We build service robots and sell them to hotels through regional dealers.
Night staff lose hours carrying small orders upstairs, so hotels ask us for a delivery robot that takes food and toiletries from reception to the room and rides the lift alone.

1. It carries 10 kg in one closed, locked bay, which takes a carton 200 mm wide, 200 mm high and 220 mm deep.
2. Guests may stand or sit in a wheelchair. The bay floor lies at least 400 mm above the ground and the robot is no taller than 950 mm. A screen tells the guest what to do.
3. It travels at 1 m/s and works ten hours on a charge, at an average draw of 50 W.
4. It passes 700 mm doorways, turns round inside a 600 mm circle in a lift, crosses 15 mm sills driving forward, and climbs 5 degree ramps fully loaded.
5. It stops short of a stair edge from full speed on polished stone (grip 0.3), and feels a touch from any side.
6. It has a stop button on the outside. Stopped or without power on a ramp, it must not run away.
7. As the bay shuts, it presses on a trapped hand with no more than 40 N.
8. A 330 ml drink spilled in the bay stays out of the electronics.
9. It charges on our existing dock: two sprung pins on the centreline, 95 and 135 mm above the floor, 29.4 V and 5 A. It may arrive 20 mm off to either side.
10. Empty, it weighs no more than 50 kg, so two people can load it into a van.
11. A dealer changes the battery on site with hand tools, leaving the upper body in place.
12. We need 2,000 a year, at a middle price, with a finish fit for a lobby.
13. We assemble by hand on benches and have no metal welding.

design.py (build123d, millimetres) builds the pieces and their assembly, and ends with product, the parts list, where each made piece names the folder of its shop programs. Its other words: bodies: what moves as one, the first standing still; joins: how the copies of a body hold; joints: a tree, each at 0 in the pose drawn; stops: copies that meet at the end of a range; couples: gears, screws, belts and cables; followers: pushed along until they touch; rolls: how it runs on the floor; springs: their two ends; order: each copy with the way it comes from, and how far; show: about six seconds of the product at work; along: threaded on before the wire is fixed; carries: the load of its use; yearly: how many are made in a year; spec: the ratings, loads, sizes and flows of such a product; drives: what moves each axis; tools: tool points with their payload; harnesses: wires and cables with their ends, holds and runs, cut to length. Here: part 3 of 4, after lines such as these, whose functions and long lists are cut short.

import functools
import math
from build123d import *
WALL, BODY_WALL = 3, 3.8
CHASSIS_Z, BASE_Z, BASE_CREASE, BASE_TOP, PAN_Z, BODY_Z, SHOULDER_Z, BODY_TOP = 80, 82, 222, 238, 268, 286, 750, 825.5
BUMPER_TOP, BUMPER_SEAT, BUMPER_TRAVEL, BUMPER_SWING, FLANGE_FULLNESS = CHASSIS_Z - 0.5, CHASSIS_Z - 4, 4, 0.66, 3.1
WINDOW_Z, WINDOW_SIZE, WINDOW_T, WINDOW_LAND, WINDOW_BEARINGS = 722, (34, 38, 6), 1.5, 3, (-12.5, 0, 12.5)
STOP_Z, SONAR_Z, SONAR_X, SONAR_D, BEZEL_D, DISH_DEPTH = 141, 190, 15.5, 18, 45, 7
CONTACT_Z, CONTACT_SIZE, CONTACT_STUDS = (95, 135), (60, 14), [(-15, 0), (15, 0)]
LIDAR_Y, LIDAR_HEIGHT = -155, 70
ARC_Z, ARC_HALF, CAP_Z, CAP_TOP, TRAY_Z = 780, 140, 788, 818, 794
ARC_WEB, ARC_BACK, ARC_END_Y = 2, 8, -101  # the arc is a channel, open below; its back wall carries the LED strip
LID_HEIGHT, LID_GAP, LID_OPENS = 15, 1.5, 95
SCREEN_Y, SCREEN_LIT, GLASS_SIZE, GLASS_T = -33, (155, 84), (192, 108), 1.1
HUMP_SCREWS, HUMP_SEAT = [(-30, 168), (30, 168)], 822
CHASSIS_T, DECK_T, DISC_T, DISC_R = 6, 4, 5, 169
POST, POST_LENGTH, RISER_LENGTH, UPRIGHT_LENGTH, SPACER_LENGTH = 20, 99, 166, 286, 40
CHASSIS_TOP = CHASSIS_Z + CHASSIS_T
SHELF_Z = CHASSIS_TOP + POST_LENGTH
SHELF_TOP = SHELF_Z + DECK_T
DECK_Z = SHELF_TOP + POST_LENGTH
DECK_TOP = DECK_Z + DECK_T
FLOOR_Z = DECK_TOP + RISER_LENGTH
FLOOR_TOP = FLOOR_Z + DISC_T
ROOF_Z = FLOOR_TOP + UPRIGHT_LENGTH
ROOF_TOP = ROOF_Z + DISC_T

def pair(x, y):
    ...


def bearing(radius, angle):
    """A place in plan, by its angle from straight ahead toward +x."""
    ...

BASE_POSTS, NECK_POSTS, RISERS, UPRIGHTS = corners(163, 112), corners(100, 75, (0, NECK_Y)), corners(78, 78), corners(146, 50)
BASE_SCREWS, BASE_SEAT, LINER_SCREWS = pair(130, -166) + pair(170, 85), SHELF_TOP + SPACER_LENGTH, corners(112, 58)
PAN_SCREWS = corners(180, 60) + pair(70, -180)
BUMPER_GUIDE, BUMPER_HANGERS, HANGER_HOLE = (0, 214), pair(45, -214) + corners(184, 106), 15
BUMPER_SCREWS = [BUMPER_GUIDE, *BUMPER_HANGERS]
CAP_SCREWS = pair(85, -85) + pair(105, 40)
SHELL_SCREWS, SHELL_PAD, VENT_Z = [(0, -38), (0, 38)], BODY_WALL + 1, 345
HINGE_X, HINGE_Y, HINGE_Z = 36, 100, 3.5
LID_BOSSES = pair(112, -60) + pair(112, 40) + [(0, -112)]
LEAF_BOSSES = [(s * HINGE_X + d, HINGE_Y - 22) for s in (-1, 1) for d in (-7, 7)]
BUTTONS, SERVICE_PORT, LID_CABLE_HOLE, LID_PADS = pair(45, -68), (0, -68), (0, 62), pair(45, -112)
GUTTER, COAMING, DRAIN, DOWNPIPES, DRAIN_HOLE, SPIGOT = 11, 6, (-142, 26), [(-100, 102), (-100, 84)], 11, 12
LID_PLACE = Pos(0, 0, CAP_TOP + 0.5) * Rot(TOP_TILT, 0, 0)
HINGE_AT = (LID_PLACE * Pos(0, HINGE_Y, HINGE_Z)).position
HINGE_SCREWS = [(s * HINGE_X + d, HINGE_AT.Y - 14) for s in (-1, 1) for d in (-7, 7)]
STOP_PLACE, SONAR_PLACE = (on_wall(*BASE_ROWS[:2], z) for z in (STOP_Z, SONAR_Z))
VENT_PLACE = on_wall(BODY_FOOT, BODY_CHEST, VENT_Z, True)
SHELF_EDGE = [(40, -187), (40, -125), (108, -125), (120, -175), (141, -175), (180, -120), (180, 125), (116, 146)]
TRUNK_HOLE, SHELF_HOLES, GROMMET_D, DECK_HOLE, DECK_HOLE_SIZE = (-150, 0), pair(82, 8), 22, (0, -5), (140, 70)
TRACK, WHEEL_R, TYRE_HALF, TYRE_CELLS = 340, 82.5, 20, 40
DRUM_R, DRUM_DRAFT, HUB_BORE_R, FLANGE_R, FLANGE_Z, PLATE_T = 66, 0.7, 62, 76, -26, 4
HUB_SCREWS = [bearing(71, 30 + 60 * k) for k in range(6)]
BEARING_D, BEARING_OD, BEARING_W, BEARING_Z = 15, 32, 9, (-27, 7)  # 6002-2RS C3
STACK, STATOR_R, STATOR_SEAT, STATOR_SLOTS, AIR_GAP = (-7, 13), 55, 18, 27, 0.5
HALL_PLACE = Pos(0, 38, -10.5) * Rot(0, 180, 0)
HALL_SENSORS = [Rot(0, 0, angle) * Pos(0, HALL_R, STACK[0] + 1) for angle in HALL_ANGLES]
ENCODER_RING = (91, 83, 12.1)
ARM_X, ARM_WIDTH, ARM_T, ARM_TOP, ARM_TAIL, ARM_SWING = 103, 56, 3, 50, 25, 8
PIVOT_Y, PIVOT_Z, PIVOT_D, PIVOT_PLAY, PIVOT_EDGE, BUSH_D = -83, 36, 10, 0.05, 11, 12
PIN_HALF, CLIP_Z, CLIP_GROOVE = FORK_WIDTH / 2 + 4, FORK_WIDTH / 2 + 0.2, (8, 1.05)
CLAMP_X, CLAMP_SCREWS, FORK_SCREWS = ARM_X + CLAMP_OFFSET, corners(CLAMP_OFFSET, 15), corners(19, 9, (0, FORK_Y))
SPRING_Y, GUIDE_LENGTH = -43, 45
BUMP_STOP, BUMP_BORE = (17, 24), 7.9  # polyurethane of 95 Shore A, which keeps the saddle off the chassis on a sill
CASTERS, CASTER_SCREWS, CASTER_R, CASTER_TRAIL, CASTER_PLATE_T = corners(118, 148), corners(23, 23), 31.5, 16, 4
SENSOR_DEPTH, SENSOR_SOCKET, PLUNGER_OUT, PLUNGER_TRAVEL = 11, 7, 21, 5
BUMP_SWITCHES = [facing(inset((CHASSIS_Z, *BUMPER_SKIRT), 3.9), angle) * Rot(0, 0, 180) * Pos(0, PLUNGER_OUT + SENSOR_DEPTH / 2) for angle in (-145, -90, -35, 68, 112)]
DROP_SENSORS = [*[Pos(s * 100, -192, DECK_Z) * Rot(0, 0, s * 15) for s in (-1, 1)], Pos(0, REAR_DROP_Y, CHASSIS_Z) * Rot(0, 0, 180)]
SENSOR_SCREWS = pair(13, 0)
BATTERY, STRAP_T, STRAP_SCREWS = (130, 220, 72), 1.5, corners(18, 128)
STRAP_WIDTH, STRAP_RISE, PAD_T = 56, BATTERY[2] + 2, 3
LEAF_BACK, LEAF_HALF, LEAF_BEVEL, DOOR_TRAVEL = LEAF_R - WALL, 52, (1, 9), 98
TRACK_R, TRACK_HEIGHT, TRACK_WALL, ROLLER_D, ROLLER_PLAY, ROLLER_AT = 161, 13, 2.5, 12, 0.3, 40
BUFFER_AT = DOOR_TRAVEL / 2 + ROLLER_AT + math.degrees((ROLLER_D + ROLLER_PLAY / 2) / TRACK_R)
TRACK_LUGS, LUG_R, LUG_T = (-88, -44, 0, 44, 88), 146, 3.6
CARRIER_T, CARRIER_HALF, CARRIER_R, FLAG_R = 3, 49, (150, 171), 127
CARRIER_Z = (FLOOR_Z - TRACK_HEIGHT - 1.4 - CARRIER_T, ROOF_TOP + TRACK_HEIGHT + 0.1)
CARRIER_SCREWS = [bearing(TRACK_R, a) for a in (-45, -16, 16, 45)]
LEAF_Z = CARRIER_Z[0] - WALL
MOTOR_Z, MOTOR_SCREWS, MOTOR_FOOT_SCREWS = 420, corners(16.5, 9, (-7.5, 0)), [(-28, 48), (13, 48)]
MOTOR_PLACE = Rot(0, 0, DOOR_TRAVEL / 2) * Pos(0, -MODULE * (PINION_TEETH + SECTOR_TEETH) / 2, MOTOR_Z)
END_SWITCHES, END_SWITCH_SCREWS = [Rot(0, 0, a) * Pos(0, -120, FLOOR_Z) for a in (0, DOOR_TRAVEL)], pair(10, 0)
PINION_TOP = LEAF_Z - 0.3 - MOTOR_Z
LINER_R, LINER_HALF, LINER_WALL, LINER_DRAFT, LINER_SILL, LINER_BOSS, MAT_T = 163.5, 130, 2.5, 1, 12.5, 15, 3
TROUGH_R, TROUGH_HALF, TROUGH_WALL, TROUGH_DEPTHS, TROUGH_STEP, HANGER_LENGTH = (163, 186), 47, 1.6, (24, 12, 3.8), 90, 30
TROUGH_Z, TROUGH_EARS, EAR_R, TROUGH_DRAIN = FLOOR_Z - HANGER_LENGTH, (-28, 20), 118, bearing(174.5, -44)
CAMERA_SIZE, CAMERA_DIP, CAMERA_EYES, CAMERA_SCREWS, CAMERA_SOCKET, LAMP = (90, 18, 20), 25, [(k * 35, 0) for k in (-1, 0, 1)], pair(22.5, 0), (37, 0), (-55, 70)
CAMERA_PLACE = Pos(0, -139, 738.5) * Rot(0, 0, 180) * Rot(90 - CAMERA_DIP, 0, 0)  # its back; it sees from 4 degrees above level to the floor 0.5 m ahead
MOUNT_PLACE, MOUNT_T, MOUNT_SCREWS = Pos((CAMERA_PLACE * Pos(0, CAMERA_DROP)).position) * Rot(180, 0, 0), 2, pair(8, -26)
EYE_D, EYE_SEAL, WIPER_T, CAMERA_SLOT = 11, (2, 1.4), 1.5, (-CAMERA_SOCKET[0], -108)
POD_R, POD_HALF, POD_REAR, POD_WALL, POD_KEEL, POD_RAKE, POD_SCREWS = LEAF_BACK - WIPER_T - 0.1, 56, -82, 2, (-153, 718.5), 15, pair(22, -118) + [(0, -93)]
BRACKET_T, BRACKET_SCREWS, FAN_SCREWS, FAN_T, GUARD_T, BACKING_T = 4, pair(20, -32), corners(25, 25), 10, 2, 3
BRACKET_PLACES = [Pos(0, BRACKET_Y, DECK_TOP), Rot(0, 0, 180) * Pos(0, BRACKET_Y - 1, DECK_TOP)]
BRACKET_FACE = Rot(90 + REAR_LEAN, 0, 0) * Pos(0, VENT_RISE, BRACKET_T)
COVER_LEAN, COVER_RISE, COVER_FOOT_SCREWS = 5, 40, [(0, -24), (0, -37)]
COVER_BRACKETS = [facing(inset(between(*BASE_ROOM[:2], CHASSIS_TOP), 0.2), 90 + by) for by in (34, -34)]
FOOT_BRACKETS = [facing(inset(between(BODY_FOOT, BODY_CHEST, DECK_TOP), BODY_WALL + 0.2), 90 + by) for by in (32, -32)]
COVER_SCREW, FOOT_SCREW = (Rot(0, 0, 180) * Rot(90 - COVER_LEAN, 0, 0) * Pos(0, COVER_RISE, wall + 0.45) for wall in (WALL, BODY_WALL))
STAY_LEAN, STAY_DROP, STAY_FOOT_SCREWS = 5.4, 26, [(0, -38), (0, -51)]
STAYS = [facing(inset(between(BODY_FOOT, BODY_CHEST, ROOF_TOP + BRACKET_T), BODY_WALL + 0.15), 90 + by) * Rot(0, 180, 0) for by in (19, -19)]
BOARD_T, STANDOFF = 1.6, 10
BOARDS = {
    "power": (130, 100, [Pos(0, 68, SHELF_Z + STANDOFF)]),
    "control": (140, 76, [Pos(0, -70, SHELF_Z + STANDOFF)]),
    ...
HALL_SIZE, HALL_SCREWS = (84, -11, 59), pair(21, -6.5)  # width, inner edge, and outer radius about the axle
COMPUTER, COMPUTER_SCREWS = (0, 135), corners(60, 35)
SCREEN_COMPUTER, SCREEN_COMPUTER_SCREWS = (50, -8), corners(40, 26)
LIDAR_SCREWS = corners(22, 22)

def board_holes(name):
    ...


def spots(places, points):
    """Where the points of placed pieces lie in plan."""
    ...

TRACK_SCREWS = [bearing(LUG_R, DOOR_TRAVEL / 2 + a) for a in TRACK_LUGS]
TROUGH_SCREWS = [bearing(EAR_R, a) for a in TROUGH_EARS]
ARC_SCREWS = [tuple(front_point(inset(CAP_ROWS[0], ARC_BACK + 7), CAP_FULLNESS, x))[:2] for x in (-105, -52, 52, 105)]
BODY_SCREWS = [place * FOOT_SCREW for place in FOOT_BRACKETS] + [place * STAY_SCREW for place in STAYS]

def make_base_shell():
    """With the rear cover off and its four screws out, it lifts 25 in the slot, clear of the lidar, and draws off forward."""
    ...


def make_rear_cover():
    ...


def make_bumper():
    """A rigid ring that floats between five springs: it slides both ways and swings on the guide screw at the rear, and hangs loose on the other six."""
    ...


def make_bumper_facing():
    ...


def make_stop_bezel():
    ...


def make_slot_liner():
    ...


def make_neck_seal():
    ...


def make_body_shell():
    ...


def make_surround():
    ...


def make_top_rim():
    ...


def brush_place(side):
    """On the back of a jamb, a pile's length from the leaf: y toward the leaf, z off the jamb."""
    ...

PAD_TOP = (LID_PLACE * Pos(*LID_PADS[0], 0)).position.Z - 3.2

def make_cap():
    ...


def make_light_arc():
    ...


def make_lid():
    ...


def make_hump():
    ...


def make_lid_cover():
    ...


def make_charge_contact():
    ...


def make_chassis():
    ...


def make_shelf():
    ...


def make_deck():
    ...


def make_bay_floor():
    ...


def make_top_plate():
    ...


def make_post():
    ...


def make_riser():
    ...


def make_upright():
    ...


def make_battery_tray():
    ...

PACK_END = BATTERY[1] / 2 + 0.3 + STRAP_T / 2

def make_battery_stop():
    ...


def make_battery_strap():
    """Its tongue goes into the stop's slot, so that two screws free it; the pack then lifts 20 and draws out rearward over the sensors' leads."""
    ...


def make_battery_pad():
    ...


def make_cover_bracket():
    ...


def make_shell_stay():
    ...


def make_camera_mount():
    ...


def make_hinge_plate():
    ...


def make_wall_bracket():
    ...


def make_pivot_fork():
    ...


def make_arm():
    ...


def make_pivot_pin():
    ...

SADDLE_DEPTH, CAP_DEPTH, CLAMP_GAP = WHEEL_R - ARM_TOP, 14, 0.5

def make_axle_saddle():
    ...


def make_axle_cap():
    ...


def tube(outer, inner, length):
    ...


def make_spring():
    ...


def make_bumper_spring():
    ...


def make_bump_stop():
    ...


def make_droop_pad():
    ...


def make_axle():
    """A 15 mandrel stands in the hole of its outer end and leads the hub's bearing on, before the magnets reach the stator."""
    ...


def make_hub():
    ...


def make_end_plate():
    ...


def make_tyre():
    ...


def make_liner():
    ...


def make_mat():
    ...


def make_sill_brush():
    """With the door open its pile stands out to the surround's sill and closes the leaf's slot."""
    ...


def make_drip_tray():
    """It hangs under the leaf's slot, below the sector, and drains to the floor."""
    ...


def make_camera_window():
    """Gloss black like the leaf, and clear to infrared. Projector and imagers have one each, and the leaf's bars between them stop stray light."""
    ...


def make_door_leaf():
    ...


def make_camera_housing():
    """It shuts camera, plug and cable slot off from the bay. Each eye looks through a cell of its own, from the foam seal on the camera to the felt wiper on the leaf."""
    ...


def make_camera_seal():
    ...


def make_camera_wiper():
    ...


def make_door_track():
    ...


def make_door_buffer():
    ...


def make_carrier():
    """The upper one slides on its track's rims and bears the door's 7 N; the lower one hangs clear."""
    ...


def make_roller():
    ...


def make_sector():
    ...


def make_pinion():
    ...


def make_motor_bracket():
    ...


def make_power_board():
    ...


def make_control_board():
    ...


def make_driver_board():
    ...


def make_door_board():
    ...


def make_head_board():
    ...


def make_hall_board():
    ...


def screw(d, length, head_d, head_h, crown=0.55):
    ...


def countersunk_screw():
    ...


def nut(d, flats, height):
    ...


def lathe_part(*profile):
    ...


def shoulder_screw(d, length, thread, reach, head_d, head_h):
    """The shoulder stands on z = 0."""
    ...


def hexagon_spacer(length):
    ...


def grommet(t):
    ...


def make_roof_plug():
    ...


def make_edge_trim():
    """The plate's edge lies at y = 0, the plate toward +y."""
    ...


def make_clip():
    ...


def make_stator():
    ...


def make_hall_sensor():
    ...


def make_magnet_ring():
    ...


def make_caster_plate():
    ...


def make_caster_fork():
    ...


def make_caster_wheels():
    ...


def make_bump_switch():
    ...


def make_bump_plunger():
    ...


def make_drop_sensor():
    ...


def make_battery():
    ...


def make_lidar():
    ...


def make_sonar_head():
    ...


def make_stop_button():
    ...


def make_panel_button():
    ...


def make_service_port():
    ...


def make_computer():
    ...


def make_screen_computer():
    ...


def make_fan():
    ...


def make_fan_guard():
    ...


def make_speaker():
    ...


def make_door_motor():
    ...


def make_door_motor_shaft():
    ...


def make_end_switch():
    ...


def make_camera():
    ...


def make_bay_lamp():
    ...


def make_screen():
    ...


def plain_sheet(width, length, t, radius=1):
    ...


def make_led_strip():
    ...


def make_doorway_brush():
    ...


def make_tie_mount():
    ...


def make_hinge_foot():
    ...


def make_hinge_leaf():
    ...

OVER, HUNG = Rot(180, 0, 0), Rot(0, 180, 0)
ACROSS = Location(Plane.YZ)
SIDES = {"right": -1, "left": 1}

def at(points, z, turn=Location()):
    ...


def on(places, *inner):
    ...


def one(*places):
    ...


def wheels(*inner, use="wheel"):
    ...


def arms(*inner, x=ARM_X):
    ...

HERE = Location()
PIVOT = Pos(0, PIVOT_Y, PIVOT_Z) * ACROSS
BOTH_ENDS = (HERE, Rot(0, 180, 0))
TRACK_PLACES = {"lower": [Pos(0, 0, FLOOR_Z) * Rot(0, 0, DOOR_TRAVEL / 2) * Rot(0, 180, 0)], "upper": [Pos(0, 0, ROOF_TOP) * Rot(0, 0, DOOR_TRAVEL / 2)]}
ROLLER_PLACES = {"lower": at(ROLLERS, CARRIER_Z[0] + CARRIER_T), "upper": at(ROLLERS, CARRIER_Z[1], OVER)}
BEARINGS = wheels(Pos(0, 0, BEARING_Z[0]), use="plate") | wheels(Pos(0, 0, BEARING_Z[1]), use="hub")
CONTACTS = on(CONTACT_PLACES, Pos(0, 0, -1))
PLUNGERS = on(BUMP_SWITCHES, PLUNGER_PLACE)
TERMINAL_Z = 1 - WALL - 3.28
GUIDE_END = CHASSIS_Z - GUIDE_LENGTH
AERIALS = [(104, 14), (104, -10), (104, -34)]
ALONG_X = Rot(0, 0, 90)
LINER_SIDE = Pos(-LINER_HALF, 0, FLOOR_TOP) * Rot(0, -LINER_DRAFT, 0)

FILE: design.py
TIES = {  # by the copy that the mount sticks on; the bundle runs along the mount's y
    "Chassis-1": {name: Pos(x, y, CHASSIS_TOP) * turn for name, x, y, turn in (
        ("bump", 56, -150, HERE), ("bump middle", -12, -152, ALONG_X), ("bump right", -100, -155, ALONG_X), ("bump left", 110, -155, ALONG_X),
        ("rear 3", 76, 160, HERE), ("rear 4", 22, 204, ALONG_X))},
    "Shelf-1": {name: Pos(x, y, SHELF_TOP) * turn for name, x, y, turn in (
        ("right motor", -101, 38, HERE), ("left motor", 101, 38, HERE), ("rear 1", 78, -18, HERE), ("rear 2", 78, 118, HERE), ("lidar", -78, -105, HERE),
        ("right supply", -80, 72, ALONG_X), ("stop", -20, -7, HERE))},
    "Battery stop-1": {"bump down": Pos(52, -PACK_END - STRAP_T / 2, 139) * Rot(90, 0, 0)},
    "Deck-1": {name: Pos(x, y, DECK_TOP) * turn for name, x, y, turn in (
        ("mast", -110, 10, ALONG_X), ("fan 1", 97, 35, HERE), ("fan 2", 80, 170, HERE), ("speaker", -62, -135, HERE), ("computer", 32, 45, HERE),
        ("drop", 62, -128, HERE), ("drop right", -20, -168, ALONG_X))},
    "Riser-1": {"tray drain": Pos(RISERS[0][0] - POST / 2, RISERS[0][1], 352) * Rot(90, -90, 0) * Rot(0, 0, 100)},
    "Riser-2": {"switches": Pos(RISERS[1][0] - POST / 2, RISERS[1][1], 365) * Rot(90, -90, 0)},
    "Liner-1": {name: LINER_SIDE * Pos(0, y, z) * Rot(90, -90, 0) for name, y, z in (
        ("mast low", 0, 35), ("mast middle", 0, 135), ("mast high", 0, 235), ("drain low", DRAIN[1], 85), ("drain high", DRAIN[1], 235))},
    "Top plate-1": {name: Pos(x, y, ROOF_TOP) * turn for name, x, y, turn in (("screen", 0, 35, HERE), ("camera", -88, -60, ALONG_X))},
    "Cap-1": {"arc": Pos(0, -122, TRAY_Z) * OVER},
    "Lid-1": {"lid": LID_PLACE * Pos(0, 57, LID_HEIGHT - WALL) * OVER},
}

PLACES = {
    "Chassis": one(Pos(0, 0, CHASSIS_Z)),
    "Caster plate": one(*at(CASTERS, 0)),
    "Caster fork": one(*at(CASTERS, 0)),
    "Caster wheels": one(*at(CASTERS, CASTER_R, Pos(0, CASTER_TRAIL) * ACROSS)),
    "Pivot fork": arms(Pos(0, PIVOT_Y, CHASSIS_Z) * HUNG),
    "Arm": arms(Pos(0, 0, ARM_TOP) * HUNG),
    "Arm bush": arms(*[PIVOT * end * Pos(0, 0, ARM_WIDTH / 2) for end in BOTH_ENDS]),
    "Pivot pin": arms(PIVOT),
    "Pin clip": arms(*[PIVOT * end * Pos(0, 0, CLIP_Z + 0.02) * Rot(0, 0, 180) for end in BOTH_ENDS]),
    "Droop pad": arms(Pos(0, SPRING_Y, GUIDE_END + 2)),
    "Spring": arms(Pos(0, SPRING_Y, ARM_TOP)),
    "Bump stop": arms(Pos(0, SPRING_Y, CHASSIS_Z - BUMP_STOP[1])),
    "Spring washer": arms(Pos(0, SPRING_Y, GUIDE_END)),
    "Spring guide": arms(Pos(0, SPRING_Y, CHASSIS_Z) * OVER),
    "Guide nut": arms(Pos(0, SPRING_Y, CHASSIS_TOP)),
    "Axle saddle": arms(Pos(0, 0, WHEEL_R), x=CLAMP_X),
    "Saddle screw": arms(*at(CLAMP_SCREWS, ARM_TOP - ARM_T, OVER), x=CLAMP_X),
    "Axle cap": arms(Pos(0, 0, WHEEL_R), x=CLAMP_X),
    "Clamp screw": arms(*at(CLAMP_SCREWS, WHEEL_R + CAP_DEPTH), x=CLAMP_X),
    **{piece: wheels(HERE) for piece in ("Axle", "Stator", "Magnet ring", "Hub", "End plate", "Tyre")},
    "Encoder ring": wheels(Pos(0, 0, FLANGE_Z)),
    "Hall sensor": wheels(*HALL_SENSORS),
    "Hall board": wheels(HALL_PLACE),
    "Bearing inner ring": BEARINGS,
    "Bearing outer ring": BEARINGS,
    "Bumper": one(HERE),
    "Bumper facing": one(HERE),
    "Bumper screw": one(*at(BUMPER_SCREWS, CHASSIS_Z, OVER)),
    "Bumper washer": one(*at(BUMPER_SCREWS, BUMPER_SEAT, OVER)),
    "Bump switch": one(*BUMP_SWITCHES),
    "Bump plunger": one(*PLUNGERS),
    "Bumper spring": one(*PLUNGERS),
    "Drop sensor": {"front": DROP_SENSORS[:2], "rear": DROP_SENSORS[2:]},
    "Battery tray": one(Pos(0, 0, CHASSIS_TOP)),
    "Battery": one(Pos(0, 0, CHASSIS_TOP + STRAP_T)),
    "Battery stop": one(Pos(0, 0, CHASSIS_TOP + STRAP_T)),
    "Battery pad": one(*at([(0, -90), (0, 90)], CHASSIS_TOP + STRAP_T + STRAP_RISE - PAD_T)),
    "Battery strap": one(Pos(0, 0, CHASSIS_TOP + STRAP_T)),
    "Post": {"base": at(BASE_POSTS, CHASSIS_TOP), "neck": at(NECK_POSTS, SHELF_TOP)},
    "Shelf": one(Pos(0, 0, SHELF_Z)),
    "Shelf grommet": one(*at(SHELF_HOLES, SHELF_Z)),
    "Edge trim": {
        "Shelf-1": at(pair(61.5, SHELF_EDGE[1][1]), SHELF_Z) + at([(x, SHELF_EDGE[-1][1]) for x in (35, 80)], SHELF_Z, Rot(0, 0, 180)),
        "Deck-1": [Pos(x, DECK_HOLE[1], DECK_Z) * Rot(0, 0, turn) * Pos(0, DECK_HOLE_SIZE[1] / 2) for x, turn in ((-43, 0), (-43, 180), (43, 180))],
    },
    **{f"{name.capitalize()} board": one(*places) for name, (_, _, places) in BOARDS.items()},
    "Standoff": {name: on(places, *at(board_holes(name), -STANDOFF)) for name, (_, _, places) in BOARDS.items()},
    "Lidar": one(Pos(0, LIDAR_Y, SHELF_TOP)),
    "Base shell": one(HERE),
    "Rear cover": one(HERE),

    "Cover bracket": {"base": COVER_BRACKETS, "body": FOOT_BRACKETS},
    "Shell stay": one(*STAYS),
    "Stop bezel": one(STOP_PLACE),
    "Stop button": one(STOP_PLACE),
    "Stop button nut": one(STOP_PLACE * Pos(0, 0, -DISH_DEPTH - 6)),
    "Sonar head": one(*on([SONAR_PLACE], *at(pair(SONAR_X, 0), 0))),
    "Charge contact": one(*CONTACTS),
    "Contact stud": one(*on(CONTACTS, *at(CONTACT_STUDS, 2, OVER))),
    "Contact nut": {"contact": on(CONTACTS, *at(CONTACT_STUDS, 1 - WALL - 0.08, OVER)), "terminal": on(CONTACTS, *at(CONTACT_STUDS[1:], TERMINAL_Z - 0.8, OVER))},
    "Slot liner": one(HERE),
    "Neck seal": one(HERE),
    "Deck": one(Pos(0, 0, DECK_Z)),
    "Riser": one(*at(RISERS, DECK_TOP)),
    "Computer": one(Pos(*COMPUTER, DECK_TOP)),
    "Wall bracket": one(*BRACKET_PLACES),
    "Fan": one(BRACKET_PLACES[0] * BRACKET_FACE),
    "Fan guard": one(BRACKET_PLACES[0] * BRACKET_FACE * Pos(0, 0, FAN_T)),
    "Speaker": one(BRACKET_PLACES[1] * BRACKET_FACE),
    **{piece: one(MOTOR_PLACE) for piece in ("Motor bracket", "Door motor", "Door motor shaft")},
    "Pinion": one(MOTOR_PLACE * Pos(0, 0, PINION_TOP)),
    "Pinion washer": one(MOTOR_PLACE * Pos(0, 0, PINION_TOP)),
    "Bay floor": one(Pos(0, 0, FLOOR_Z)),
    "Upright": one(*at(UPRIGHTS, FLOOR_TOP)),
    "Liner": one(Pos(0, 0, FLOOR_TOP)),
    "Brush strip": one(*[Pos(s * LINER_HALF, -87, FLOOR_TOP) * Rot(0, s * LINER_DRAFT, 0) * Pos(0, 0, UPRIGHT_LENGTH / 2) * Rot(0, s * 90, 0) for s in (-1, 1)]),
    "Sill brush": one(Pos(0, 0, FLOOR_TOP)),
    "Drip tray": one(Pos(0, 0, TROUGH_Z)),
    "Tray spacer": one(*at(TROUGH_SCREWS, FLOOR_Z, OVER)),
    "Roof plug": one(*at(LINER_SCREWS, ROOF_Z)),
    "Mat": one(Pos(0, 0, FLOOR_TOP + LINER_WALL)),
    "Top plate": one(Pos(0, 0, ROOF_Z)),
    "Bay grommet": one(*[Pos(*TRUNK_HOLE, z) for z in (FLOOR_Z, ROOF_Z)]),
    "Door track": TRACK_PLACES,
    "Door buffer": {use: on(places, *at([bearing(TRACK_R, a) for a in (-BUFFER_AT, BUFFER_AT)], TRACK_WALL)) for use, places in TRACK_PLACES.items()},
    "Carrier": one(*[Pos(0, 0, z) for z in CARRIER_Z]),
    "Roller": {use: on(places, Pos(0, 0, 0.1)) for use, places in ROLLER_PLACES.items()},
    "Roller screw": ROLLER_PLACES,
    "Door leaf": one(HERE),
    "Camera window": one(*[Rot(0, 0, angle) for angle in WINDOW_BEARINGS]),
    "Sector": one(Pos(0, 0, LEAF_Z)),
    "End switch": one(*END_SWITCHES),
    "Camera mount": one(MOUNT_PLACE),
    "Camera": one(CAMERA_PLACE),
    "Camera seal": one(CAMERA_PLACE * Pos(0, 0, -CAMERA_SIZE[2] - EYE_SEAL[0])),
    "Camera housing": one(HERE),
    "Camera wiper": one(HERE),
    "Bay lamp": one(Pos(*LAMP, ROOF_Z)),
    "Screen computer": one(Pos(*SCREEN_COMPUTER, ROOF_TOP)),
    "Cover spacer": {"base": at(BASE_SCREWS, SHELF_TOP), "cap": at(CAP_SCREWS, ROOF_TOP)},
    **{piece: one(HERE) for piece in ("Cap", "Light arc", "LED strip", "Body shell", "Surround", "Top rim", "Hump")},
    "Doorway brush": one(brush_place(-1), brush_place(1)),
    "Aerial": one(*at(AERIALS, TRAY_Z, OVER)),
    "Panel button": one(*at(BUTTONS, TRAY_Z + WALL)),
    "Service port": one(Pos(*SERVICE_PORT, TRAY_Z + WALL)),
    "Panel nut": one(*at(BUTTONS + [SERVICE_PORT], TRAY_Z, OVER)),
    "Lid pad": one(*at(LID_PADS, PAD_TOP, OVER)),
    "Hinge plate": one(Pos(0, 0, TRAY_Z - BACKING_T)),
    "Hinge foot": one(*at(pair(HINGE_X, HINGE_AT.Y), HINGE_AT.Z)),
    "Hinge leaf": one(*on([LID_PLACE], *at(pair(HINGE_X, HINGE_Y), HINGE_Z))),
    **{piece: one(LID_PLACE) for piece in ("Lid", "Lid cover", "Screen")},
    "Screen glass": one(LID_PLACE * Pos(0, SCREEN_Y, LID_HEIGHT - GLASS_T)),
    "Tie mount": {carrier: list(mounts.values()) for carrier, mounts in TIES.items()},
    "Screw M6x10": {"casters": on(at(CASTERS, 0), *at(CASTER_SCREWS, CHASSIS_Z - CASTER_PLATE_T, OVER)), "forks": on(at(pair(ARM_X, PIVOT_Y), CHASSIS_Z, HUNG), *at(FORK_SCREWS, ARM_T))},
    "Screw M5x12": {"shelf": at(BASE_POSTS, SHELF_TOP), "neck": at(NECK_POSTS, SHELF_Z, OVER), "deck": at(NECK_POSTS, DECK_TOP), "risers": at(RISERS, DECK_Z, OVER)},
    "Screw M5x16": one(*at(BASE_POSTS, CHASSIS_Z, OVER)),
    "Sunk screw M5x16": {"lower": at(UPRIGHTS, FLOOR_Z, OVER), "upper": at(UPRIGHTS, ROOF_TOP), "risers": at(RISERS, FLOOR_TOP)},
    "Screw M4x20": one(*at(LINER_SCREWS, FLOOR_TOP + LINER_BOSS)),
    "Screw M4x16": one(*on([BRACKET_PLACES[0] * BRACKET_FACE], *at(FAN_SCREWS, FAN_T + GUARD_T))),
    "Screw M4x10": {
        **wheels(*at(HUB_SCREWS, FLANGE_Z - PLATE_T, OVER)), "speaker": on([BRACKET_PLACES[1] * BRACKET_FACE], *at(FAN_SCREWS, 6)),
        "brackets": on(COVER_BRACKETS, *at(COVER_FOOT_SCREWS, BRACKET_T)), "body": on([VENT_PLACE], *at(SHELL_SCREWS, 0)) + BODY_SCREWS,
    },
    "Screw M4x8": {
        "stop": at(STRAP_SCREWS[:2], CHASSIS_TOP + 2 * STRAP_T), "strap": at(STRAP_SCREWS[2:], CHASSIS_TOP + 2 * STRAP_T),
        "base": at(BASE_SCREWS, BASE_SEAT + WALL), "rear": on(COVER_BRACKETS, COVER_SCREW),
        "computer": on([Pos(*COMPUTER, DECK_TOP)], *at(COMPUTER_SCREWS, 3)), "brackets": on(BRACKET_PLACES, *at(BRACKET_SCREWS, BRACKET_T)) + on(FOOT_BRACKETS, *at(COVER_FOOT_SCREWS, BRACKET_T)),
        "motor": on([MOTOR_PLACE], *at(MOTOR_FOOT_SCREWS, DECK_TOP + BRACKET_T - MOTOR_Z)), "stays": on(STAYS, *at(STAY_FOOT_SCREWS, 0, OVER)),
        "lower": at(TRACK_SCREWS, FLOOR_Z - LUG_T, OVER), "upper": at(TRACK_SCREWS, ROOF_TOP + LUG_T), "cap": at(CAP_SCREWS, TRAY_Z + WALL),
        "tray": at(TROUGH_SCREWS, TROUGH_Z - 2.5, OVER),
    },
    "Screw M3x6": {
        **{name: on(places, *at(board_holes(name), BOARD_T)) for name, (_, _, places) in BOARDS.items()}, **wheels(*on([HALL_PLACE], *at(HALL_SCREWS, BOARD_T))),
        "pinion": [MOTOR_PLACE * Pos(0, 0, PINION_TOP + 0.5)], "leaf": at(CARRIER_SCREWS, CARRIER_Z[1] + CARRIER_T + WALL), "camera": on([CAMERA_PLACE], *at(CAMERA_SCREWS, MOUNT_T)),
    },
    "Screw M3x8": {
        "sensors": on(BUMP_SWITCHES + DROP_SENSORS[2:], *at(SENSOR_SCREWS, -3, OVER)), "drop": on(DROP_SENSORS[:2], *at(SENSOR_SCREWS, -3, OVER)),
        "mount": at(spots([MOUNT_PLACE], MOUNT_SCREWS), ROOF_TOP),
        "lidar": on([Pos(0, LIDAR_Y)], *at(LIDAR_SCREWS, SHELF_Z, OVER)), "switches": on(END_SWITCHES, *at(END_SWITCH_SCREWS, -LUG_T, OVER)),
        "screen": on([Pos(*SCREEN_COMPUTER, ROOF_TOP)], *at(SCREEN_COMPUTER_SCREWS, 3)), "motor": on([MOTOR_PLACE], *at(MOTOR_SCREWS, BRACKET_T)),
    },
    "Screw M3x10": {"sector": at(CARRIER_SCREWS, LEAF_Z - WALL, OVER), "hinges": at(HINGE_SCREWS, TRAY_Z - BACKING_T, OVER)},
    "Tapping screw 2.9": {
        "hinges": on([LID_PLACE], *at(LEAF_BOSSES, HINGE_Z - 1, OVER)), "cover": on([LID_PLACE], *at(LID_BOSSES, 0, OVER)),
        "hump": at(HUMP_SCREWS, HUMP_SEAT - WALL, OVER), "arc": at(ARC_SCREWS, CAP_Z - ARC_WEB, OVER),
    },
    "Housing screw": one(*at(POD_SCREWS, ROOF_TOP)),
    "Tapping screw 3.5": one(*at(PAN_SCREWS, DECK_TOP)),
}


def placed(piece, shape):
    return [place * shape for places in PLACES[piece].values() for place in places]


def copies(piece, *uses):
    """The names of a piece's copies, or of those that serve these uses."""
    serves = [use for use, places in PLACES[piece].items() for _ in places]
    return [f"{piece}-{k}" for k, use in enumerate(serves, 1) if use in uses or not uses]


if __name__ == "__main__":
    assembly = Compound(children=[
        *placed("Chassis", make_chassis()),  # Chassis
        *placed("Caster plate", make_caster_plate()),  # Caster plate
        *placed("Caster fork", make_caster_fork()),  # Caster fork
        *placed("Caster wheels", make_caster_wheels()),  # Caster wheels
        *placed("Pivot fork", make_pivot_fork()),  # Pivot fork
        *placed("Arm", make_arm()),  # Arm
        *placed("Arm bush", lathe_part((5, -4), (BUSH_D / 2, -4), (BUSH_D / 2, 0), (9, 0), (9, 1), (5, 1))),  # Arm bush
        *placed("Pivot pin", make_pivot_pin()),  # Pivot pin
        *placed("Pin clip", make_clip()),  # Pin clip
        *placed("Droop pad", make_droop_pad()),  # Droop pad
        *placed("Spring", make_spring()),  # Spring
        *placed("Bump stop", make_bump_stop()),  # Bump stop
        *placed("Spring washer", tube(24, 8.4, 2)),  # Spring washer
        *placed("Spring guide", shoulder_screw(8, GUIDE_LENGTH, 6, 11, 13, 5.5)),  # Spring guide
        *placed("Guide nut", nut(6, 10, 3)),  # Guide nut
        *placed("Axle saddle", make_axle_saddle()),  # Axle saddle
        *placed("Saddle screw", screw(6, 12, 10.5, 3.3)),  # Saddle screw
        *placed("Axle cap", make_axle_cap()),  # Axle cap
        *placed("Clamp screw", screw(6, 25, 10, 6, 0.1)),  # Clamp screw
        *placed("Axle", make_axle()),  # Axle
        *placed("Stator", make_stator()),  # Stator
        *placed("Magnet ring", make_magnet_ring()),  # Magnet ring
        *placed("Hub", make_hub()),  # Hub
        *placed("End plate", make_end_plate()),  # End plate
        *placed("Tyre", make_tyre()),  # Tyre
        *placed("Encoder ring", tube(*ENCODER_RING)),  # Encoder ring
        *placed("Hall board", make_hall_board()),  # Hall board
        *placed("Hall sensor", make_hall_sensor()),  # Hall sensor
        *placed("Bearing inner ring", tube(20.4, BEARING_D, BEARING_W)),  # Bearing inner ring
        *placed("Bearing outer ring", tube(BEARING_OD, 21, BEARING_W)),  # Bearing outer ring
        *placed("Bumper", make_bumper()),  # Bumper
        *placed("Bumper facing", make_bumper_facing()),  # Bumper facing
        *placed("Bumper screw", shoulder_screw(5, CHASSIS_Z - BUMPER_SEAT + 1, 4, CHASSIS_T, 11, 3)),  # Bumper screw
        *placed("Bumper washer", tube(25, 5.3, 1)),  # Bumper washer
        *placed("Bump switch", make_bump_switch()),  # Bump switch
        *placed("Bump plunger", make_bump_plunger()),  # Bump plunger
        *placed("Bumper spring", make_bumper_spring()),  # Bumper spring
        *placed("Drop sensor", make_drop_sensor()),  # Drop sensor
        *placed("Battery tray", make_battery_tray()),  # Battery tray
        *placed("Battery", make_battery()),  # Battery
        *placed("Battery stop", make_battery_stop()),  # Battery stop
        *placed("Battery pad", make_battery_pad()),  # Battery pad
        *placed("Battery strap", make_battery_strap()),  # Battery strap
        *placed("Post", make_post()),  # Post
        *placed("Shelf", make_shelf()),  # Shelf
        *placed("Shelf grommet", grommet(DECK_T)),  # Shelf grommet
        *placed("Edge trim", make_edge_trim()),  # Edge trim
        *placed("Power board", make_power_board()),  # Power board
        *placed("Control board", make_control_board()),  # Control board
        *placed("Driver board", make_driver_board()),  # Driver board
        *placed("Door board", make_door_board()),  # Door board
        *placed("Head board", make_head_board()),  # Head board
        *placed("Standoff", tube(4.2, 3, STANDOFF)),  # Standoff
        *placed("Lidar", make_lidar()),  # Lidar
        *placed("Base shell", make_base_shell()),  # Base shell
        *placed("Rear cover", make_rear_cover()),  # Rear cover
        *placed("Cover bracket", make_cover_bracket()),  # Cover bracket
        *placed("Shell stay", make_shell_stay()),  # Shell stay
        *placed("Stop bezel", make_stop_bezel()),  # Stop bezel
        *placed("Stop button", make_stop_button()),  # Stop button
        *placed("Stop button nut", nut(22, 26, 4)),  # Stop button nut
        *placed("Sonar head", make_sonar_head()),  # Sonar head
        *placed("Charge contact", make_charge_contact()),  # Charge contact
        *placed("Contact stud", lathe_part((0, 0), (2, 0), (2, 11.5), (1.55, 12), (0, 12))),  # Contact stud
        *placed("Contact nut", nut(4, 7, 3.2)),  # Contact nut
        *placed("Slot liner", make_slot_liner()),  # Slot liner
        *placed("Neck seal", make_neck_seal()),  # Neck seal
        *placed("Deck", make_deck()),  # Deck
        *placed("Riser", make_riser()),  # Riser
        *placed("Computer", make_computer()),  # Computer
        *placed("Wall bracket", make_wall_bracket()),  # Wall bracket
        *placed("Fan", make_fan()),  # Fan
        *placed("Fan guard", make_fan_guard()),  # Fan guard
        *placed("Speaker", make_speaker()),  # Speaker
        *placed("Motor bracket", make_motor_bracket()),  # Motor bracket
        *placed("Door motor", make_door_motor()),  # Door motor
        *placed("Door motor shaft", make_door_motor_shaft()),  # Door motor shaft
        *placed("Pinion", make_pinion()),  # Pinion
        *placed("Pinion washer", tube(7, 3.2, 0.5)),  # Pinion washer
        *placed("Bay floor", make_bay_floor()),  # Bay floor
        *placed("Upright", make_upright()),  # Upright
        *placed("Liner", make_liner()),  # Liner
        *placed("Brush strip", plain_sheet(270, 26, 3)),  # Brush strip
        *placed("Sill brush", make_sill_brush()),  # Sill brush
        *placed("Drip tray", make_drip_tray()),  # Drip tray
        *placed("Tray spacer", hexagon_spacer(HANGER_LENGTH)),  # Tray spacer
        *placed("Mat", make_mat()),  # Mat
        *placed("Top plate", make_top_plate()),  # Top plate
        *placed("Roof plug", make_roof_plug()),  # Roof plug
        *placed("Bay grommet", grommet(DISC_T)),  # Bay grommet
        *placed("Door track", make_door_track()),  # Door track
        *placed("Door buffer", make_door_buffer()),  # Door buffer
        *placed("Carrier", make_carrier()),  # Carrier
        *placed("Roller", make_roller()),  # Roller
        *placed("Roller screw", shoulder_screw(4, 6, 3, CARRIER_T, 7, 3)),  # Roller screw
        *placed("Door leaf", make_door_leaf()),  # Door leaf
        *placed("Camera window", make_camera_window()),  # Camera window
        *placed("Sector", make_sector()),  # Sector
        *placed("End switch", make_end_switch()),  # End switch
        *placed("Camera mount", make_camera_mount()),  # Camera mount
        *placed("Camera", make_camera()),  # Camera
        *placed("Camera seal", make_camera_seal()),  # Camera seal
        *placed("Camera housing", make_camera_housing()),  # Camera housing
        *placed("Camera wiper", make_camera_wiper()),  # Camera wiper
        *placed("Bay lamp", make_bay_lamp()),  # Bay lamp
        *placed("Screen computer", make_screen_computer()),  # Screen computer
        *placed("Cover spacer", hexagon_spacer(SPACER_LENGTH)),  # Cover spacer
        *placed("Cap", make_cap()),  # Cap
        *placed("Light arc", make_light_arc()),  # Light arc
        *placed("LED strip", make_led_strip()),  # LED strip
        *placed("Body shell", make_body_shell()),  # Body shell
        *placed("Surround", make_surround()),  # Surround
        *placed("Doorway brush", make_doorway_brush()),  # Doorway brush
        *placed("Top rim", make_top_rim()),  # Top rim
        *placed("Hump", make_hump()),  # Hump
        *placed("Aerial", plain_sheet(30, 12, 0.6)),  # Aerial
        *placed("Panel button", make_panel_button()),  # Panel button
        *placed("Service port", make_service_port()),  # Service port
        *placed("Panel nut", nut(16, 19, 3)),  # Panel nut
        *placed("Lid pad", lathe_part((0, -3), (4.2, -3), (5, 0), (0, 0))),  # Lid pad
        *placed("Hinge plate", make_hinge_plate()),  # Hinge plate
        *placed("Hinge foot", make_hinge_foot()),  # Hinge foot
        *placed("Hinge leaf", make_hinge_leaf()),  # Hinge leaf
        *placed("Lid", make_lid()),  # Lid
        *placed("Lid cover", make_lid_cover()),  # Lid cover
        *placed("Screen", make_screen()),  # Screen
        *placed("Screen glass", plain_sheet(*GLASS_SIZE, GLASS_T, 3)),  # Screen glass
        *placed("Tie mount", make_tie_mount()),  # Tie mount
        *placed("Screw M6x10", screw(6, 10, 10.5, 3.3)),  # Screw M6x10
        *placed("Screw M5x12", screw(5, 12, 9.5, 2.75)),  # Screw M5x12
        *placed("Screw M5x16", screw(5, 16, 9.5, 2.75)),  # Screw M5x16
        *placed("Sunk screw M5x16", countersunk_screw()),  # Sunk screw M5x16
        *placed("Screw M4x20", screw(4, 20, 7.6, 2.2)),  # Screw M4x20
        *placed("Screw M4x16", screw(4, 16, 7.6, 2.2)),  # Screw M4x16
        *placed("Screw M4x10", screw(4, 10, 7.6, 2.2)),  # Screw M4x10
        *placed("Screw M4x8", screw(4, 8, 7.6, 2.2)),  # Screw M4x8
        *placed("Screw M3x6", screw(3, 6, 5.6, 2.4)),  # Screw M3x6
        *placed("Screw M3x8", screw(3, 8, 5.6, 2.4)),  # Screw M3x8
        *placed("Screw M3x10", screw(3, 10, 5.6, 2.4)),  # Screw M3x10
        *placed("Tapping screw 2.9", screw(2.9, 9.5, 5.5, 2.4)),  # Tapping screw 2.9
        *placed("Housing screw", screw(2.9, 13, 5.5, 2.4)),  # Housing screw
        *placed("Tapping screw 3.5", screw(3.5, 13, 6.6, 2.9)),  # Tapping screw 3.5
    ])


# ---- Pieces
WHITE, BLACK, MATT, ZINC, ALLOY = "#f1efe9 plastic", "#0e0e11 plastic", "#2a2a2d plastic", "zinc steel", "aluminium"
STEEL, STRONG, SHEET, PLATE, PROFILE = "mild steel S235", "structural steel S355", "steel DC01", "aluminium 5052-H32", "aluminium 6063-T6"
MADE = {
    "Base shell": ("ABS", WHITE), "Rear cover": ("ABS", WHITE), "Stop bezel": ("ABS", WHITE), "Slot liner": ("ABS", WHITE), "Body shell": ("ABS", WHITE, "black paint"), "Bumper": ("ABS", MATT),
    "Drip tray": ("ABS", MATT), "Camera housing": ("ABS", MATT), "Camera seal": ("foam", MATT), "Camera wiper": ("felt", MATT),
    "Surround": ("PC-ABS", BLACK), "Top rim": ("PC-ABS", BLACK), "Cap": ("PC-ABS", BLACK), "Lid": ("PC-ABS", BLACK), "Door leaf": ("PC-ABS", BLACK), "Hump": ("ABS", BLACK),
    "Light arc": ("PC", "#6f5bff plastic"), "Camera window": ("PC", BLACK), "Lid cover": ("ABS", MATT), "Liner": ("ABS", "#55575c plastic"), "Mat": ("silicone", "#8a8d92 plastic"),
    "Charge contact": ("brass C260", "nickel"), "Chassis": (STEEL, ZINC), "Shelf": (STEEL, ZINC), "Deck": (STEEL, ZINC), "Bay floor": (PLATE, ALLOY), "Top plate": (PLATE, ALLOY),
    "Post": (PROFILE, ALLOY), "Riser": (PROFILE, ALLOY), "Upright": (PROFILE, ALLOY), "Axle saddle": ("aluminium 6061-T6", ALLOY), "Axle cap": ("aluminium 6061-T6", ALLOY),
    "Battery tray": (SHEET, ZINC), "Battery stop": (SHEET, ZINC), "Battery strap": (SHEET, ZINC), "Battery pad": ("foam", MATT), "Bumper spring": ("spring steel", "blackened steel"),
    "Wall bracket": (STEEL, ZINC), "Cover bracket": (STEEL, ZINC), "Motor bracket": (STEEL, ZINC), "Hinge plate": (STEEL, ZINC), "Carrier": (STEEL, ZINC),
    "Shell stay": (STEEL, ZINC), "Camera mount": (SHEET, "blackened steel"),
    "Pivot fork": (STRONG, ZINC), "Arm": (STRONG, ZINC), "Pivot pin": ("free-cutting steel 11SMnPb30", "blackened steel"), "Spring": ("spring steel", "blackened steel"),
    "Bump stop": ("TPU", "black rubber"), "Droop pad": ("rubber NR", "black rubber"), "Door buffer": ("rubber NR", "black rubber"), "Tyre": ("rubber NR", "black rubber"),
    "Axle": ("steel C45", "blackened steel"), "Hub": ("aluminium A380", ALLOY), "End plate": ("aluminium A380", ALLOY),
    "Door track": ("acetal (POM)", WHITE), "Roller": ("PA6", WHITE), "Sector": ("acetal (POM)", MATT), "Pinion": ("free-cutting steel 11SMnPb30", "blackened steel"),
    **{f"{name.capitalize()} board": ("FR4", "green plastic") for name in (*BOARDS, "hall")},
}
PITCH = {3: 0.5, 4: 0.7, 6: 1, 16: 1, 22: 1}


def threads(d, z0, z1, points=((0, 0),), male=False):
    return [{"male": male, "d": d, "pitch": PITCH[d], "from": [x, y, z0], "to": [x, y, z1]} for x, y in points]


def unit(name, material, finish, grams, *tapped):
    return {"bought": name, "material": material, "finish": finish, "grams": grams, **({"threads": sum(tapped, [])} if tapped else {})}


CASTER, KIT = "twin-wheel swivel plate caster 63 mm, 40 kg", "frameless outer-rotor BLDC motor 24 V 150 W, 27 slots 30 poles, 0.9 N m per A"
GEARMOTOR, HINGE = "worm gear motor 12 V 6 W 60 rpm 0.4 N m with encoder", "torque hinge 1 N m"
STOP = "latching emergency stop button 22 mm, turn to release, two normally closed contacts 30 V 3 A"
BUMP = "plunger switch 30 V 0.1 A, trips at 1.5 mm of 5"
HINGE_FLOOR = TRAY_Z + WALL - HINGE_AT.Z
BOUGHT = {
    **{piece: {"bought": name} for piece, name in {
        "Screw M6x10": "ISO7380 M6x10", "Saddle screw": "ISO7380 M6x12", "Guide nut": "ISO4035 M6", "Screw M4x20": "ISO7380 M4x20", "Screw M4x16": "ISO7380 M4x16",
        "Screw M5x12": "ISO7380 M5x12", "Screw M5x16": "ISO7380 M5x16", "Sunk screw M5x16": "ISO10642 M5x16", "Screw M4x10": "ISO7380 M4x10",
        "Screw M4x8": "ISO7380 M4x8", "Screw M3x6": "ISO7045 M3x6", "Screw M3x8": "ISO7045 M3x8", "Screw M3x10": "ISO7045 M3x10", "Clamp screw": "ISO4762 M6x25",
        "Housing screw": "TAPPING 2.9x13", "Tapping screw 2.9": "TAPPING 2.9x9.5", "Tapping screw 3.5": "TAPPING 3.5x13", "Standoff": "STANDOFF M3x10", "Contact stud": "STUD M4x12", "Contact nut": "ISO4032 M4",
        "Pin clip": "DIN6799 8", "Pinion washer": "ISO7089 M3", "Lid pad": "FOOT 10x3", "Bearing inner ring": "BEARING 6002", "Bearing outer ring": "BEARING 6002"}.items()},
    "Caster plate": unit(CASTER, "steel", ZINC, 150), "Caster fork": unit(CASTER, "steel", ZINC, 130), "Caster wheels": unit(CASTER, "TPU", "#6c6e72 plastic", 110),
    "Stator": unit(KIT, "steel", "copper", 1050, threads(3, HALL_PLACE.position.Z, STACK[0] + 1.5, spots([HALL_PLACE], HALL_SCREWS))),
    "Magnet ring": unit(KIT, "steel", "steel", 360),
    "Hall sensor": unit("Hall latch DRV5013, flat TO-92, 5 V", "PBT-GF30", MATT, 0.1),
    "Encoder ring": unit("magnetic encoder ring, 68 pole pairs of 4 mm", "ferrite", MATT, 48),
    "Arm bush": unit("flanged polymer bush 10 x 12 x 5", "PA6", MATT, 1),
    "Spring washer": unit("washer ISO 7093 8.4 x 24 x 2", "steel", ZINC, 6),
    "Spring guide": unit("shoulder screw 8 x 45, M6", "steel", "blackened steel", 25, threads(6, 0, -11, male=True)),
    "Roller screw": unit("shoulder screw 4 x 6, M3", "stainless steel", "stainless steel", 2, threads(3, 0, -CARRIER_T, male=True)),
    "Bumper washer": unit("wide washer 5.3 x 25 x 1", "acetal (POM)", WHITE, 0.7),
    "Bumper screw": unit("shoulder screw 5 x 5, M4", "stainless steel", "stainless steel", 3, threads(4, 0, -CHASSIS_T, male=True)),
    "Shelf grommet": unit("grommet for a 22 hole in 4 mm plate", "rubber EPDM", "black rubber", 2), "Bay grommet": unit("grommet for a 22 hole in 5 mm plate", "rubber EPDM", "black rubber", 2),
    "Edge trim": unit("self-adhesive edge trim for 4 mm plate, 32 long", "rubber EPDM", "black rubber", 1),
    "Doorway brush": unit("self-adhesive strip brush, 10 mm back, 13 mm pile, 230 long", "PA6", MATT, 5) | {"flexible": True},
    "Sill brush": unit("self-adhesive strip brush, 8 mm back, 12 mm pile, 263 long", "PA6", MATT, 5) | {"flexible": True},
    "Bumper facing": unit("self-adhesive rubbing strip 8 x 2.5, 1570 long", "rubber EPDM", MATT, 36),
    "Neck seal": unit("self-adhesive closed-cell foam tape 4 x 2, 835 long", "foam", MATT, 1), "Roof plug": unit("blanking plug for a 9 hole in 5 mm plate", "silicone", MATT, 0.6),
    "Bump switch": unit(BUMP, "PA6", MATT, 8), "Bump plunger": unit(BUMP, "acetal (POM)", MATT, 1), "Drop sensor": unit("time-of-flight floor sensor with angled head, 1 m, 100 Hz, 5 V 0.1 W", "ABS", MATT, 7),
    "Battery": unit("lithium-ion pack 25.9 V 20 Ah with protection board and thermistor", "ABS V0", "#27508f plastic", 3600),
    "Lidar": unit("planar lidar 270 degrees 25 m, 5 V 2 W", "PC", BLACK, 170, threads(3, 0, 7, LIDAR_SCREWS)),
    "Stop button": unit(STOP, "PA6", "#c0201a plastic", 30, threads(22, -DISH_DEPTH, -16, male=True)),
    "Stop button nut": unit("panel nut M22 x 1", "brass", "nickel", 6, threads(22, 0, 4)),
    "Sonar head": unit("ultrasonic transducer 40 kHz, 18 mm, in a rubber sleeve", "rubber", "black rubber", 6),
    "Computer": unit("navigation computer 12 V 15 W with heat sink", "aluminium", "dark grey paint", 650),
    "Fan": unit("fan 60 x 10, 12 V 1 W", "PBT-GF30", MATT, 25), "Fan guard": unit("finger guard 60", "PA6", MATT, 5), "Speaker": unit("loudspeaker 57 mm, 4 ohm 3 W", "steel", MATT, 90),
    "Door motor": unit(GEARMOTOR, "steel", ZINC, 175, threads(3, 0, -6, MOTOR_SCREWS)),
    "Door motor shaft": unit(GEARMOTOR, "steel", "steel", 15, threads(3, PINION_TOP - 0.4, PINION_TOP - 8)),
    "Brush strip": unit("self-adhesive brush strip 26 x 270", "felt", MATT, 8), "End switch": unit("slotted optical switch 5 V", "PC", MATT, 5),
    "Camera": unit("infrared depth camera, 87 x 58 degrees, USB 5 V 2 W", "aluminium", BLACK, 75, threads(3, 0, -6, CAMERA_SCREWS)),
    "Bay lamp": unit("self-adhesive LED lamp 12 V 1 W", "PC", WHITE, 15),
    "Screen computer": unit("screen computer module 12 V 5 W with Wi-Fi, cellular and lift radios", "aluminium", "dark grey paint", 90),
    **{piece: unit(f"hexagon spacer M4 x {length}, male and female", "brass", "brass", grams, threads(4, 0, -DISC_T, male=True), threads(4, length, length - 9))
       for piece, length, grams in (("Cover spacer", SPACER_LENGTH, 14), ("Tray spacer", HANGER_LENGTH, 10))},
    "LED strip": unit("self-adhesive flexible RGB LED strip 12 V 2 W", "silicone", WHITE, 6), "Aerial": unit("self-adhesive flexible aerial", "PET", MATT, 1),
    "Panel button": unit("momentary push button 16 mm, 30 V 1 A", "stainless steel", "stainless steel", 12, threads(16, 0, -12, male=True)),
    "Service port": unit("USB-C panel socket 16 mm", "brass", "nickel", 10, threads(16, 0, -12, male=True)),
    "Panel nut": unit("panel nut M16 x 1", "brass", "nickel", 3, threads(16, 0, 3)),
    "Hinge foot": unit(HINGE, "steel", "nickel", 18, threads(3, HINGE_FLOOR, HINGE_FLOOR + 5, pair(7, HINGE_SCREWS[0][1] - HINGE_AT.Y))),
    "Hinge leaf": unit(HINGE, "steel", "nickel", 11),
    "Tie mount": unit("self-adhesive cable tie mount 13 x 13", "PA6", WHITE, 0.3),
    "Screen": unit("7 inch touch display 5 V 2.5 W", "LCD module", "#7fe9f2 plastic", 150),
    "Screen glass": unit("cover glass 192 x 108 x 1.1", "glass", "clear", 57),
}


# ---- Joints
def step(names, way=None, travel=40):
    return {"put": [names] if isinstance(names, str) else names, **({"from": [round(v, 4) for v in way], "travel": travel} if way else {})}


def group(name, *steps):
    return {"group": name, "steps": list(steps)}


def joint(name, base, point, axis, **words):
    return {"name": name, "type": "hinge", "on": base, "moves": name, "at": list(point), "axis": axis, **words}


def mounts(carrier):
    return step(copies("Tie mount", carrier), outward(next(iter(TIES[carrier].values()))), 15)


def trims(plate):
    return [step(name, -Plane(place).y_dir, 12) for name, place in zip(copies("Edge trim", plate), PLACES["Edge trim"][plate])]


def outward(place, sign=1):
    return tuple(Plane(place).z_dir * sign)


def square_on(piece, use):
    """A step for each copy, along its own z."""
    return [step(name, outward(place)) for name, place in zip(copies(piece, use), PLACES[piece][use])]

def joined(names, others, how):
    return [[name, others if isinstance(others, str) else others[k * len(others) // len(names)], how] for k, name in enumerate(names)]


ABOVE, BELOW, FRONT, REAR, X, Z = (0, 0, 1), (0, 0, -1), (0, -1, 0), (0, 1, 0), [1, 0, 0], [0, 0, 1]
bodies = {
    "frame": ["Chassis-1"],
    "bumper": ["Bumper-1", "Bumper facing-1"],
    "door": ["Door leaf-1", *copies("Camera window"), "Sector-1", *copies("Carrier"), *copies("Roller screw"), *copies("Screw M3x6", "leaf"), *copies("Screw M3x10", "sector")],
    "door pinion": ["Door motor shaft-1", "Pinion-1", "Pinion washer-1", *copies("Screw M3x6", "pinion")],
    "lid": ["Lid-1", "Lid cover-1", "Screen-1", "Screen glass-1", *copies("Hinge leaf"), *copies("Tie mount", "Lid-1"), *copies("Tapping screw 2.9", "hinges", "cover")],
}
joints = [
    joint("door", "frame", (0, 0, FLOOR_Z), Z, range=[0, DOOR_TRAVEL]),
    joint("door pinion", "frame", MOTOR_PLACE.position, Z),
    joint("lid", "frame", HINGE_AT, [-1, 0, 0], range=[0, LID_OPENS], holds_by=["Hinge foot-1", "Hinge leaf-1"]),
    joint("bumper", "frame", (*BUMPER_GUIDE, BUMPER_SEAT), REAR, type="turn-slide", about=Z, range={"slide": [-BUMPER_TRAVEL, BUMPER_TRAVEL], "turn": [-BUMPER_SWING, BUMPER_SWING]}),
]
# The door's peak is its board's current limit. It has no brake of its own; its worm locks it
drives = [{"joint": "door", "by": ["Door motor-1", "Door motor shaft-1"], "rated": 3, "peak": 5, "speed": 36, "brake": True}]
stops = [
    {"joint": "lid", "at": 0, "between": ["Lid cover-1", "Lid pad-1"]}, {"joint": "lid", "at": LID_OPENS, "between": ["Hinge leaf-1", "Hinge foot-1"]},
    {"joint": "door", "at": 0, "between": ["Roller-3", "Door buffer-3"]}, {"joint": "door", "at": DOOR_TRAVEL, "between": ["Roller-4", "Door buffer-4"]},
    *[{"joint": "bumper.slide", "at": s * BUMPER_TRAVEL, "between": ["Bumper-1", "Bumper screw-1"]} for s in (-1, 1)],
    *[{"joint": "bumper.turn", "at": s * BUMPER_SWING, "between": ["Bumper-1", "Bumper screw-2"]} for s in (-1, 1)],
]
springs = [{"copy": f"Bumper spring-{k}", "from": ["frame", list(place.position)], "to": ["bumper", list((place * Pos(0, 0, PLUNGER_OUT)).position)]} for k, place in enumerate(PLUNGERS, 1)]
followers, order, suspension = [], [], []
# Machine screws, shoulder screws and spacers have a locking patch (DIN 267-28), which is neither drawn nor listed
joins = [
    *joined(copies("Standoff", "power", "control", "driver"), "Shelf-1", "press"), *joined(copies("Standoff", "door"), "Deck-1", "press"), *joined(copies("Standoff", "head"), "Top plate-1", "press"),
    *joined(copies("Contact stud"), copies("Charge contact"), "press"), *joined(copies("Sonar head"), "Base shell-1", "snap"),
    ["Stop bezel-1", "Base shell-1", "weld"],  # ultrasonic; the bezel is drawn with its energy director melted down
    *joined(copies("Shelf grommet"), "Shelf-1", "snap"), *joined(copies("Bay grommet"), ["Bay floor-1", "Top plate-1"], "snap"),
    *[join for plate in PLACES["Edge trim"] for join in joined(copies("Edge trim", plate), plate, "glue")], *joined(copies("Doorway brush"), "Surround-1", "glue"),
    *joined(copies("Arm bush"), copies("Arm"), "press"), *joined(copies("Bump stop"), copies("Spring guide"), "press"), *joined(copies("Droop pad"), copies("Spring guide"), "press"),
    *joined(copies("Hall sensor"), copies("Stator"), "glue"), *joined(copies("Hall sensor"), copies("Hall board"), "solder"), *joined(copies("Camera window"), "Door leaf-1", "glue"),
    ["Bumper facing-1", "Bumper-1", "glue"], ["Neck seal-1", "Slot liner-1", "glue"], ["Sill brush-1", "Liner-1", "glue"], *joined(copies("Roof plug"), "Top plate-1", "snap"),
    ["Camera seal-1", "Camera-1", "glue"], ["Camera wiper-1", "Camera housing-1", "glue"],
    *joined(copies("Stator"), copies("Axle"), "press"), *joined(copies("Magnet ring"), copies("Hub"), "glue"), *joined(copies("Tyre"), copies("Hub"), "glue"),
    *joined(copies("Encoder ring"), copies("End plate"), "glue"), *joined(copies("Door buffer"), copies("Door track"), "press"), *joined(copies("Brush strip"), "Liner-1", "glue"),
    *joined([*copies("Aerial"), *copies("Lid pad")], "Cap-1", "glue"), ["LED strip-1", "Light arc-1", "glue"], ["Bay lamp-1", "Top plate-1", "glue"],
    *joined(["Screen-1", "Screen glass-1"], "Lid-1", "glue"), *joined(["Surround-1", "Top rim-1"], "Body shell-1", "glue"), *joined(copies("Battery pad"), "Battery strap-1", "glue"), ["Mat-1", "Liner-1", "rests"],
    *[join for carrier in TIES for join in joined(copies("Tie mount", carrier), carrier, "glue")],
]

for k, (x, y, z) in enumerate([place.position for places in ROLLER_PLACES.values() for place in places], 1):
    bodies[f"door roller {k}"] = [f"Roller-{k}"]
    joints.append(joint(f"door roller {k}", "door", (x, y, z), Z))

for k, place in enumerate(PLUNGERS, 1):
    bodies[f"bump plunger {k}"] = [f"Bump plunger-{k}"]
    joints.append(joint(f"bump plunger {k}", "frame", place.position, outward(place, -1), type="slide", range=[0, PLUNGER_TRAVEL]))
    followers.append({"joint": f"bump plunger {k}", "between": [f"Bump plunger-{k}", "Bumper-1"], "toward": -1})

for k, (x, y) in enumerate(CASTERS, 1):
    bodies[f"caster {k} swivel"], bodies[f"caster {k} wheel"] = [f"Caster fork-{k}"], [f"Caster wheels-{k}"]
    joints += [joint(f"caster {k} swivel", "frame", (x, y, 68), Z), joint(f"caster {k} wheel", f"caster {k} swivel", (x, y + CASTER_TRAIL, CASTER_R), X)]

for k, (side, s) in enumerate(SIDES.items(), 1):
    arm, wheel, outside, inside = f"{side} arm", f"{side} wheel", (s, 0, 0), (-s, 0, 0)
    seats = (f"{side} plate", f"{side} hub")
    rings = [copies("Bearing inner ring", seat) + copies("Bearing outer ring", seat) for seat in seats]
    bodies[arm] = [*[f"{piece}-{k}" for piece in ("Arm", "Axle saddle", "Axle cap", "Axle", "Stator", "Hall board")],
                   *copies("Arm bush", arm), *copies("Hall sensor", wheel), *copies("Saddle screw", arm), *copies("Clamp screw", arm), *copies("Screw M3x6", wheel), *copies("Bearing inner ring", *seats)]
    bodies[wheel] = [*[f"{piece}-{k}" for piece in ("Hub", "End plate", "Tyre", "Magnet ring", "Encoder ring")], *copies("Screw M4x10", wheel), *copies("Bearing outer ring", *seats)]
    joints += [joint(arm, "frame", (s * ARM_X, PIVOT_Y, PIVOT_Z), X, range=[-ARM_SWING, ARM_SWING]), joint(wheel, arm, (s * TRACK / 2, 0, WHEEL_R), X)]
    # A hub motor has no friction brake: its driver holds it under power and shorts its windings at a stop; without supply a relay shorts them
    drives.append({"joint": wheel, "by": [f"Stator-{k}", f"Magnet ring-{k}"], "rated": 5, "peak": 13, "speed": 696, "brake": False})
    stops += [{"joint": arm, "at": ARM_SWING, "between": [f"Arm-{k}", f"Bump stop-{k}"]}, {"joint": arm, "at": -ARM_SWING, "between": [f"Arm-{k}", f"Droop pad-{k}"]}]
    springs.append({"copy": f"Spring-{k}", "from": [arm, [s * ARM_X, SPRING_Y, ARM_TOP]], "to": ["frame", [s * ARM_X, SPRING_Y, CHASSIS_Z]]})
    joins += [[rings[0][1], f"End plate-{k}", "press"], [rings[1][1], f"Hub-{k}", "press"]]
    order += [
        group(f"{side} hub", step(f"Hub-{k}"), step(rings[1], inside, 60), step(f"Magnet ring-{k}", inside, 60), step(f"Tyre-{k}", outside, 60)),
        group(f"{side} plate", step(f"End plate-{k}"), step(rings[0], outside), step(f"Encoder ring-{k}", outside)),
        group(f"{side} motor", step(f"Axle-{k}"), step(f"Stator-{k}", outside), step(copies("Hall sensor", wheel), inside), step(f"Hall board-{k}", inside), step(copies("Screw M3x6", wheel), inside),
              step(f"@{side} plate", inside, 80), step(f"@{side} hub", outside, 60), step(copies("Screw M4x10", wheel), inside)),
        group(arm, step(f"Arm-{k}"), *[step(bush, (way, 0, 0)) for bush, way in zip(copies("Arm bush", arm), (1, -1))], step(f"Axle saddle-{k}", ABOVE), step(copies("Saddle screw", arm), BELOW),
              step(f"@{side} motor", ABOVE, 120), step(f"Axle cap-{k}", ABOVE), step(copies("Clamp screw", arm), ABOVE, 70)),
        group(f"{side} guide", step(f"Spring guide-{k}"), step(f"Spring washer-{k}", ABOVE, 70), step(f"Droop pad-{k}", ABOVE, 70)),
    ]
    suspension += [
        step(f"Spring-{k}", BELOW, 70), step(f"Bump stop-{k}", BELOW, 70), step(f"@{arm}", BELOW, 170), step(f"Pivot pin-{k}", inside, 75), step(copies("Pin clip", arm), BELOW),
        step(f"@{side} guide", BELOW, 80), step(f"Guide nut-{k}", ABOVE),
    ]

order += [
    group("shelf", step("Shelf-1"), step(copies("Standoff", "power", "control", "driver"), BELOW), mounts("Shelf-1"), *trims("Shelf-1"), step(copies("Shelf grommet"), ABOVE),
          step(copies("Cover spacer", "base"), ABOVE), step(copies("Post", "neck"), ABOVE), step(copies("Screw M5x12", "neck"), BELOW),
          step(["Power board-1", "Control board-1", *copies("Driver board")], ABOVE), step(copies("Screw M3x6", "power", "control", "driver"), ABOVE),
          step("Lidar-1", ABOVE), step(copies("Screw M3x8", "lidar"), BELOW)),
    group("base cover", step("Base shell-1"), step("Stop bezel-1", outward(STOP_PLACE)), step("Stop button-1", outward(STOP_PLACE), 50), step("Stop button nut-1", outward(STOP_PLACE, -1)),
          step(copies("Sonar head"), outward(SONAR_PLACE))),
    *[group(f"contact {k}", step(f"Charge contact-{k}"), step(copies("Contact stud")[2 * k - 2:2 * k], outward(CONTACTS[0]))) for k in (1, 2)],
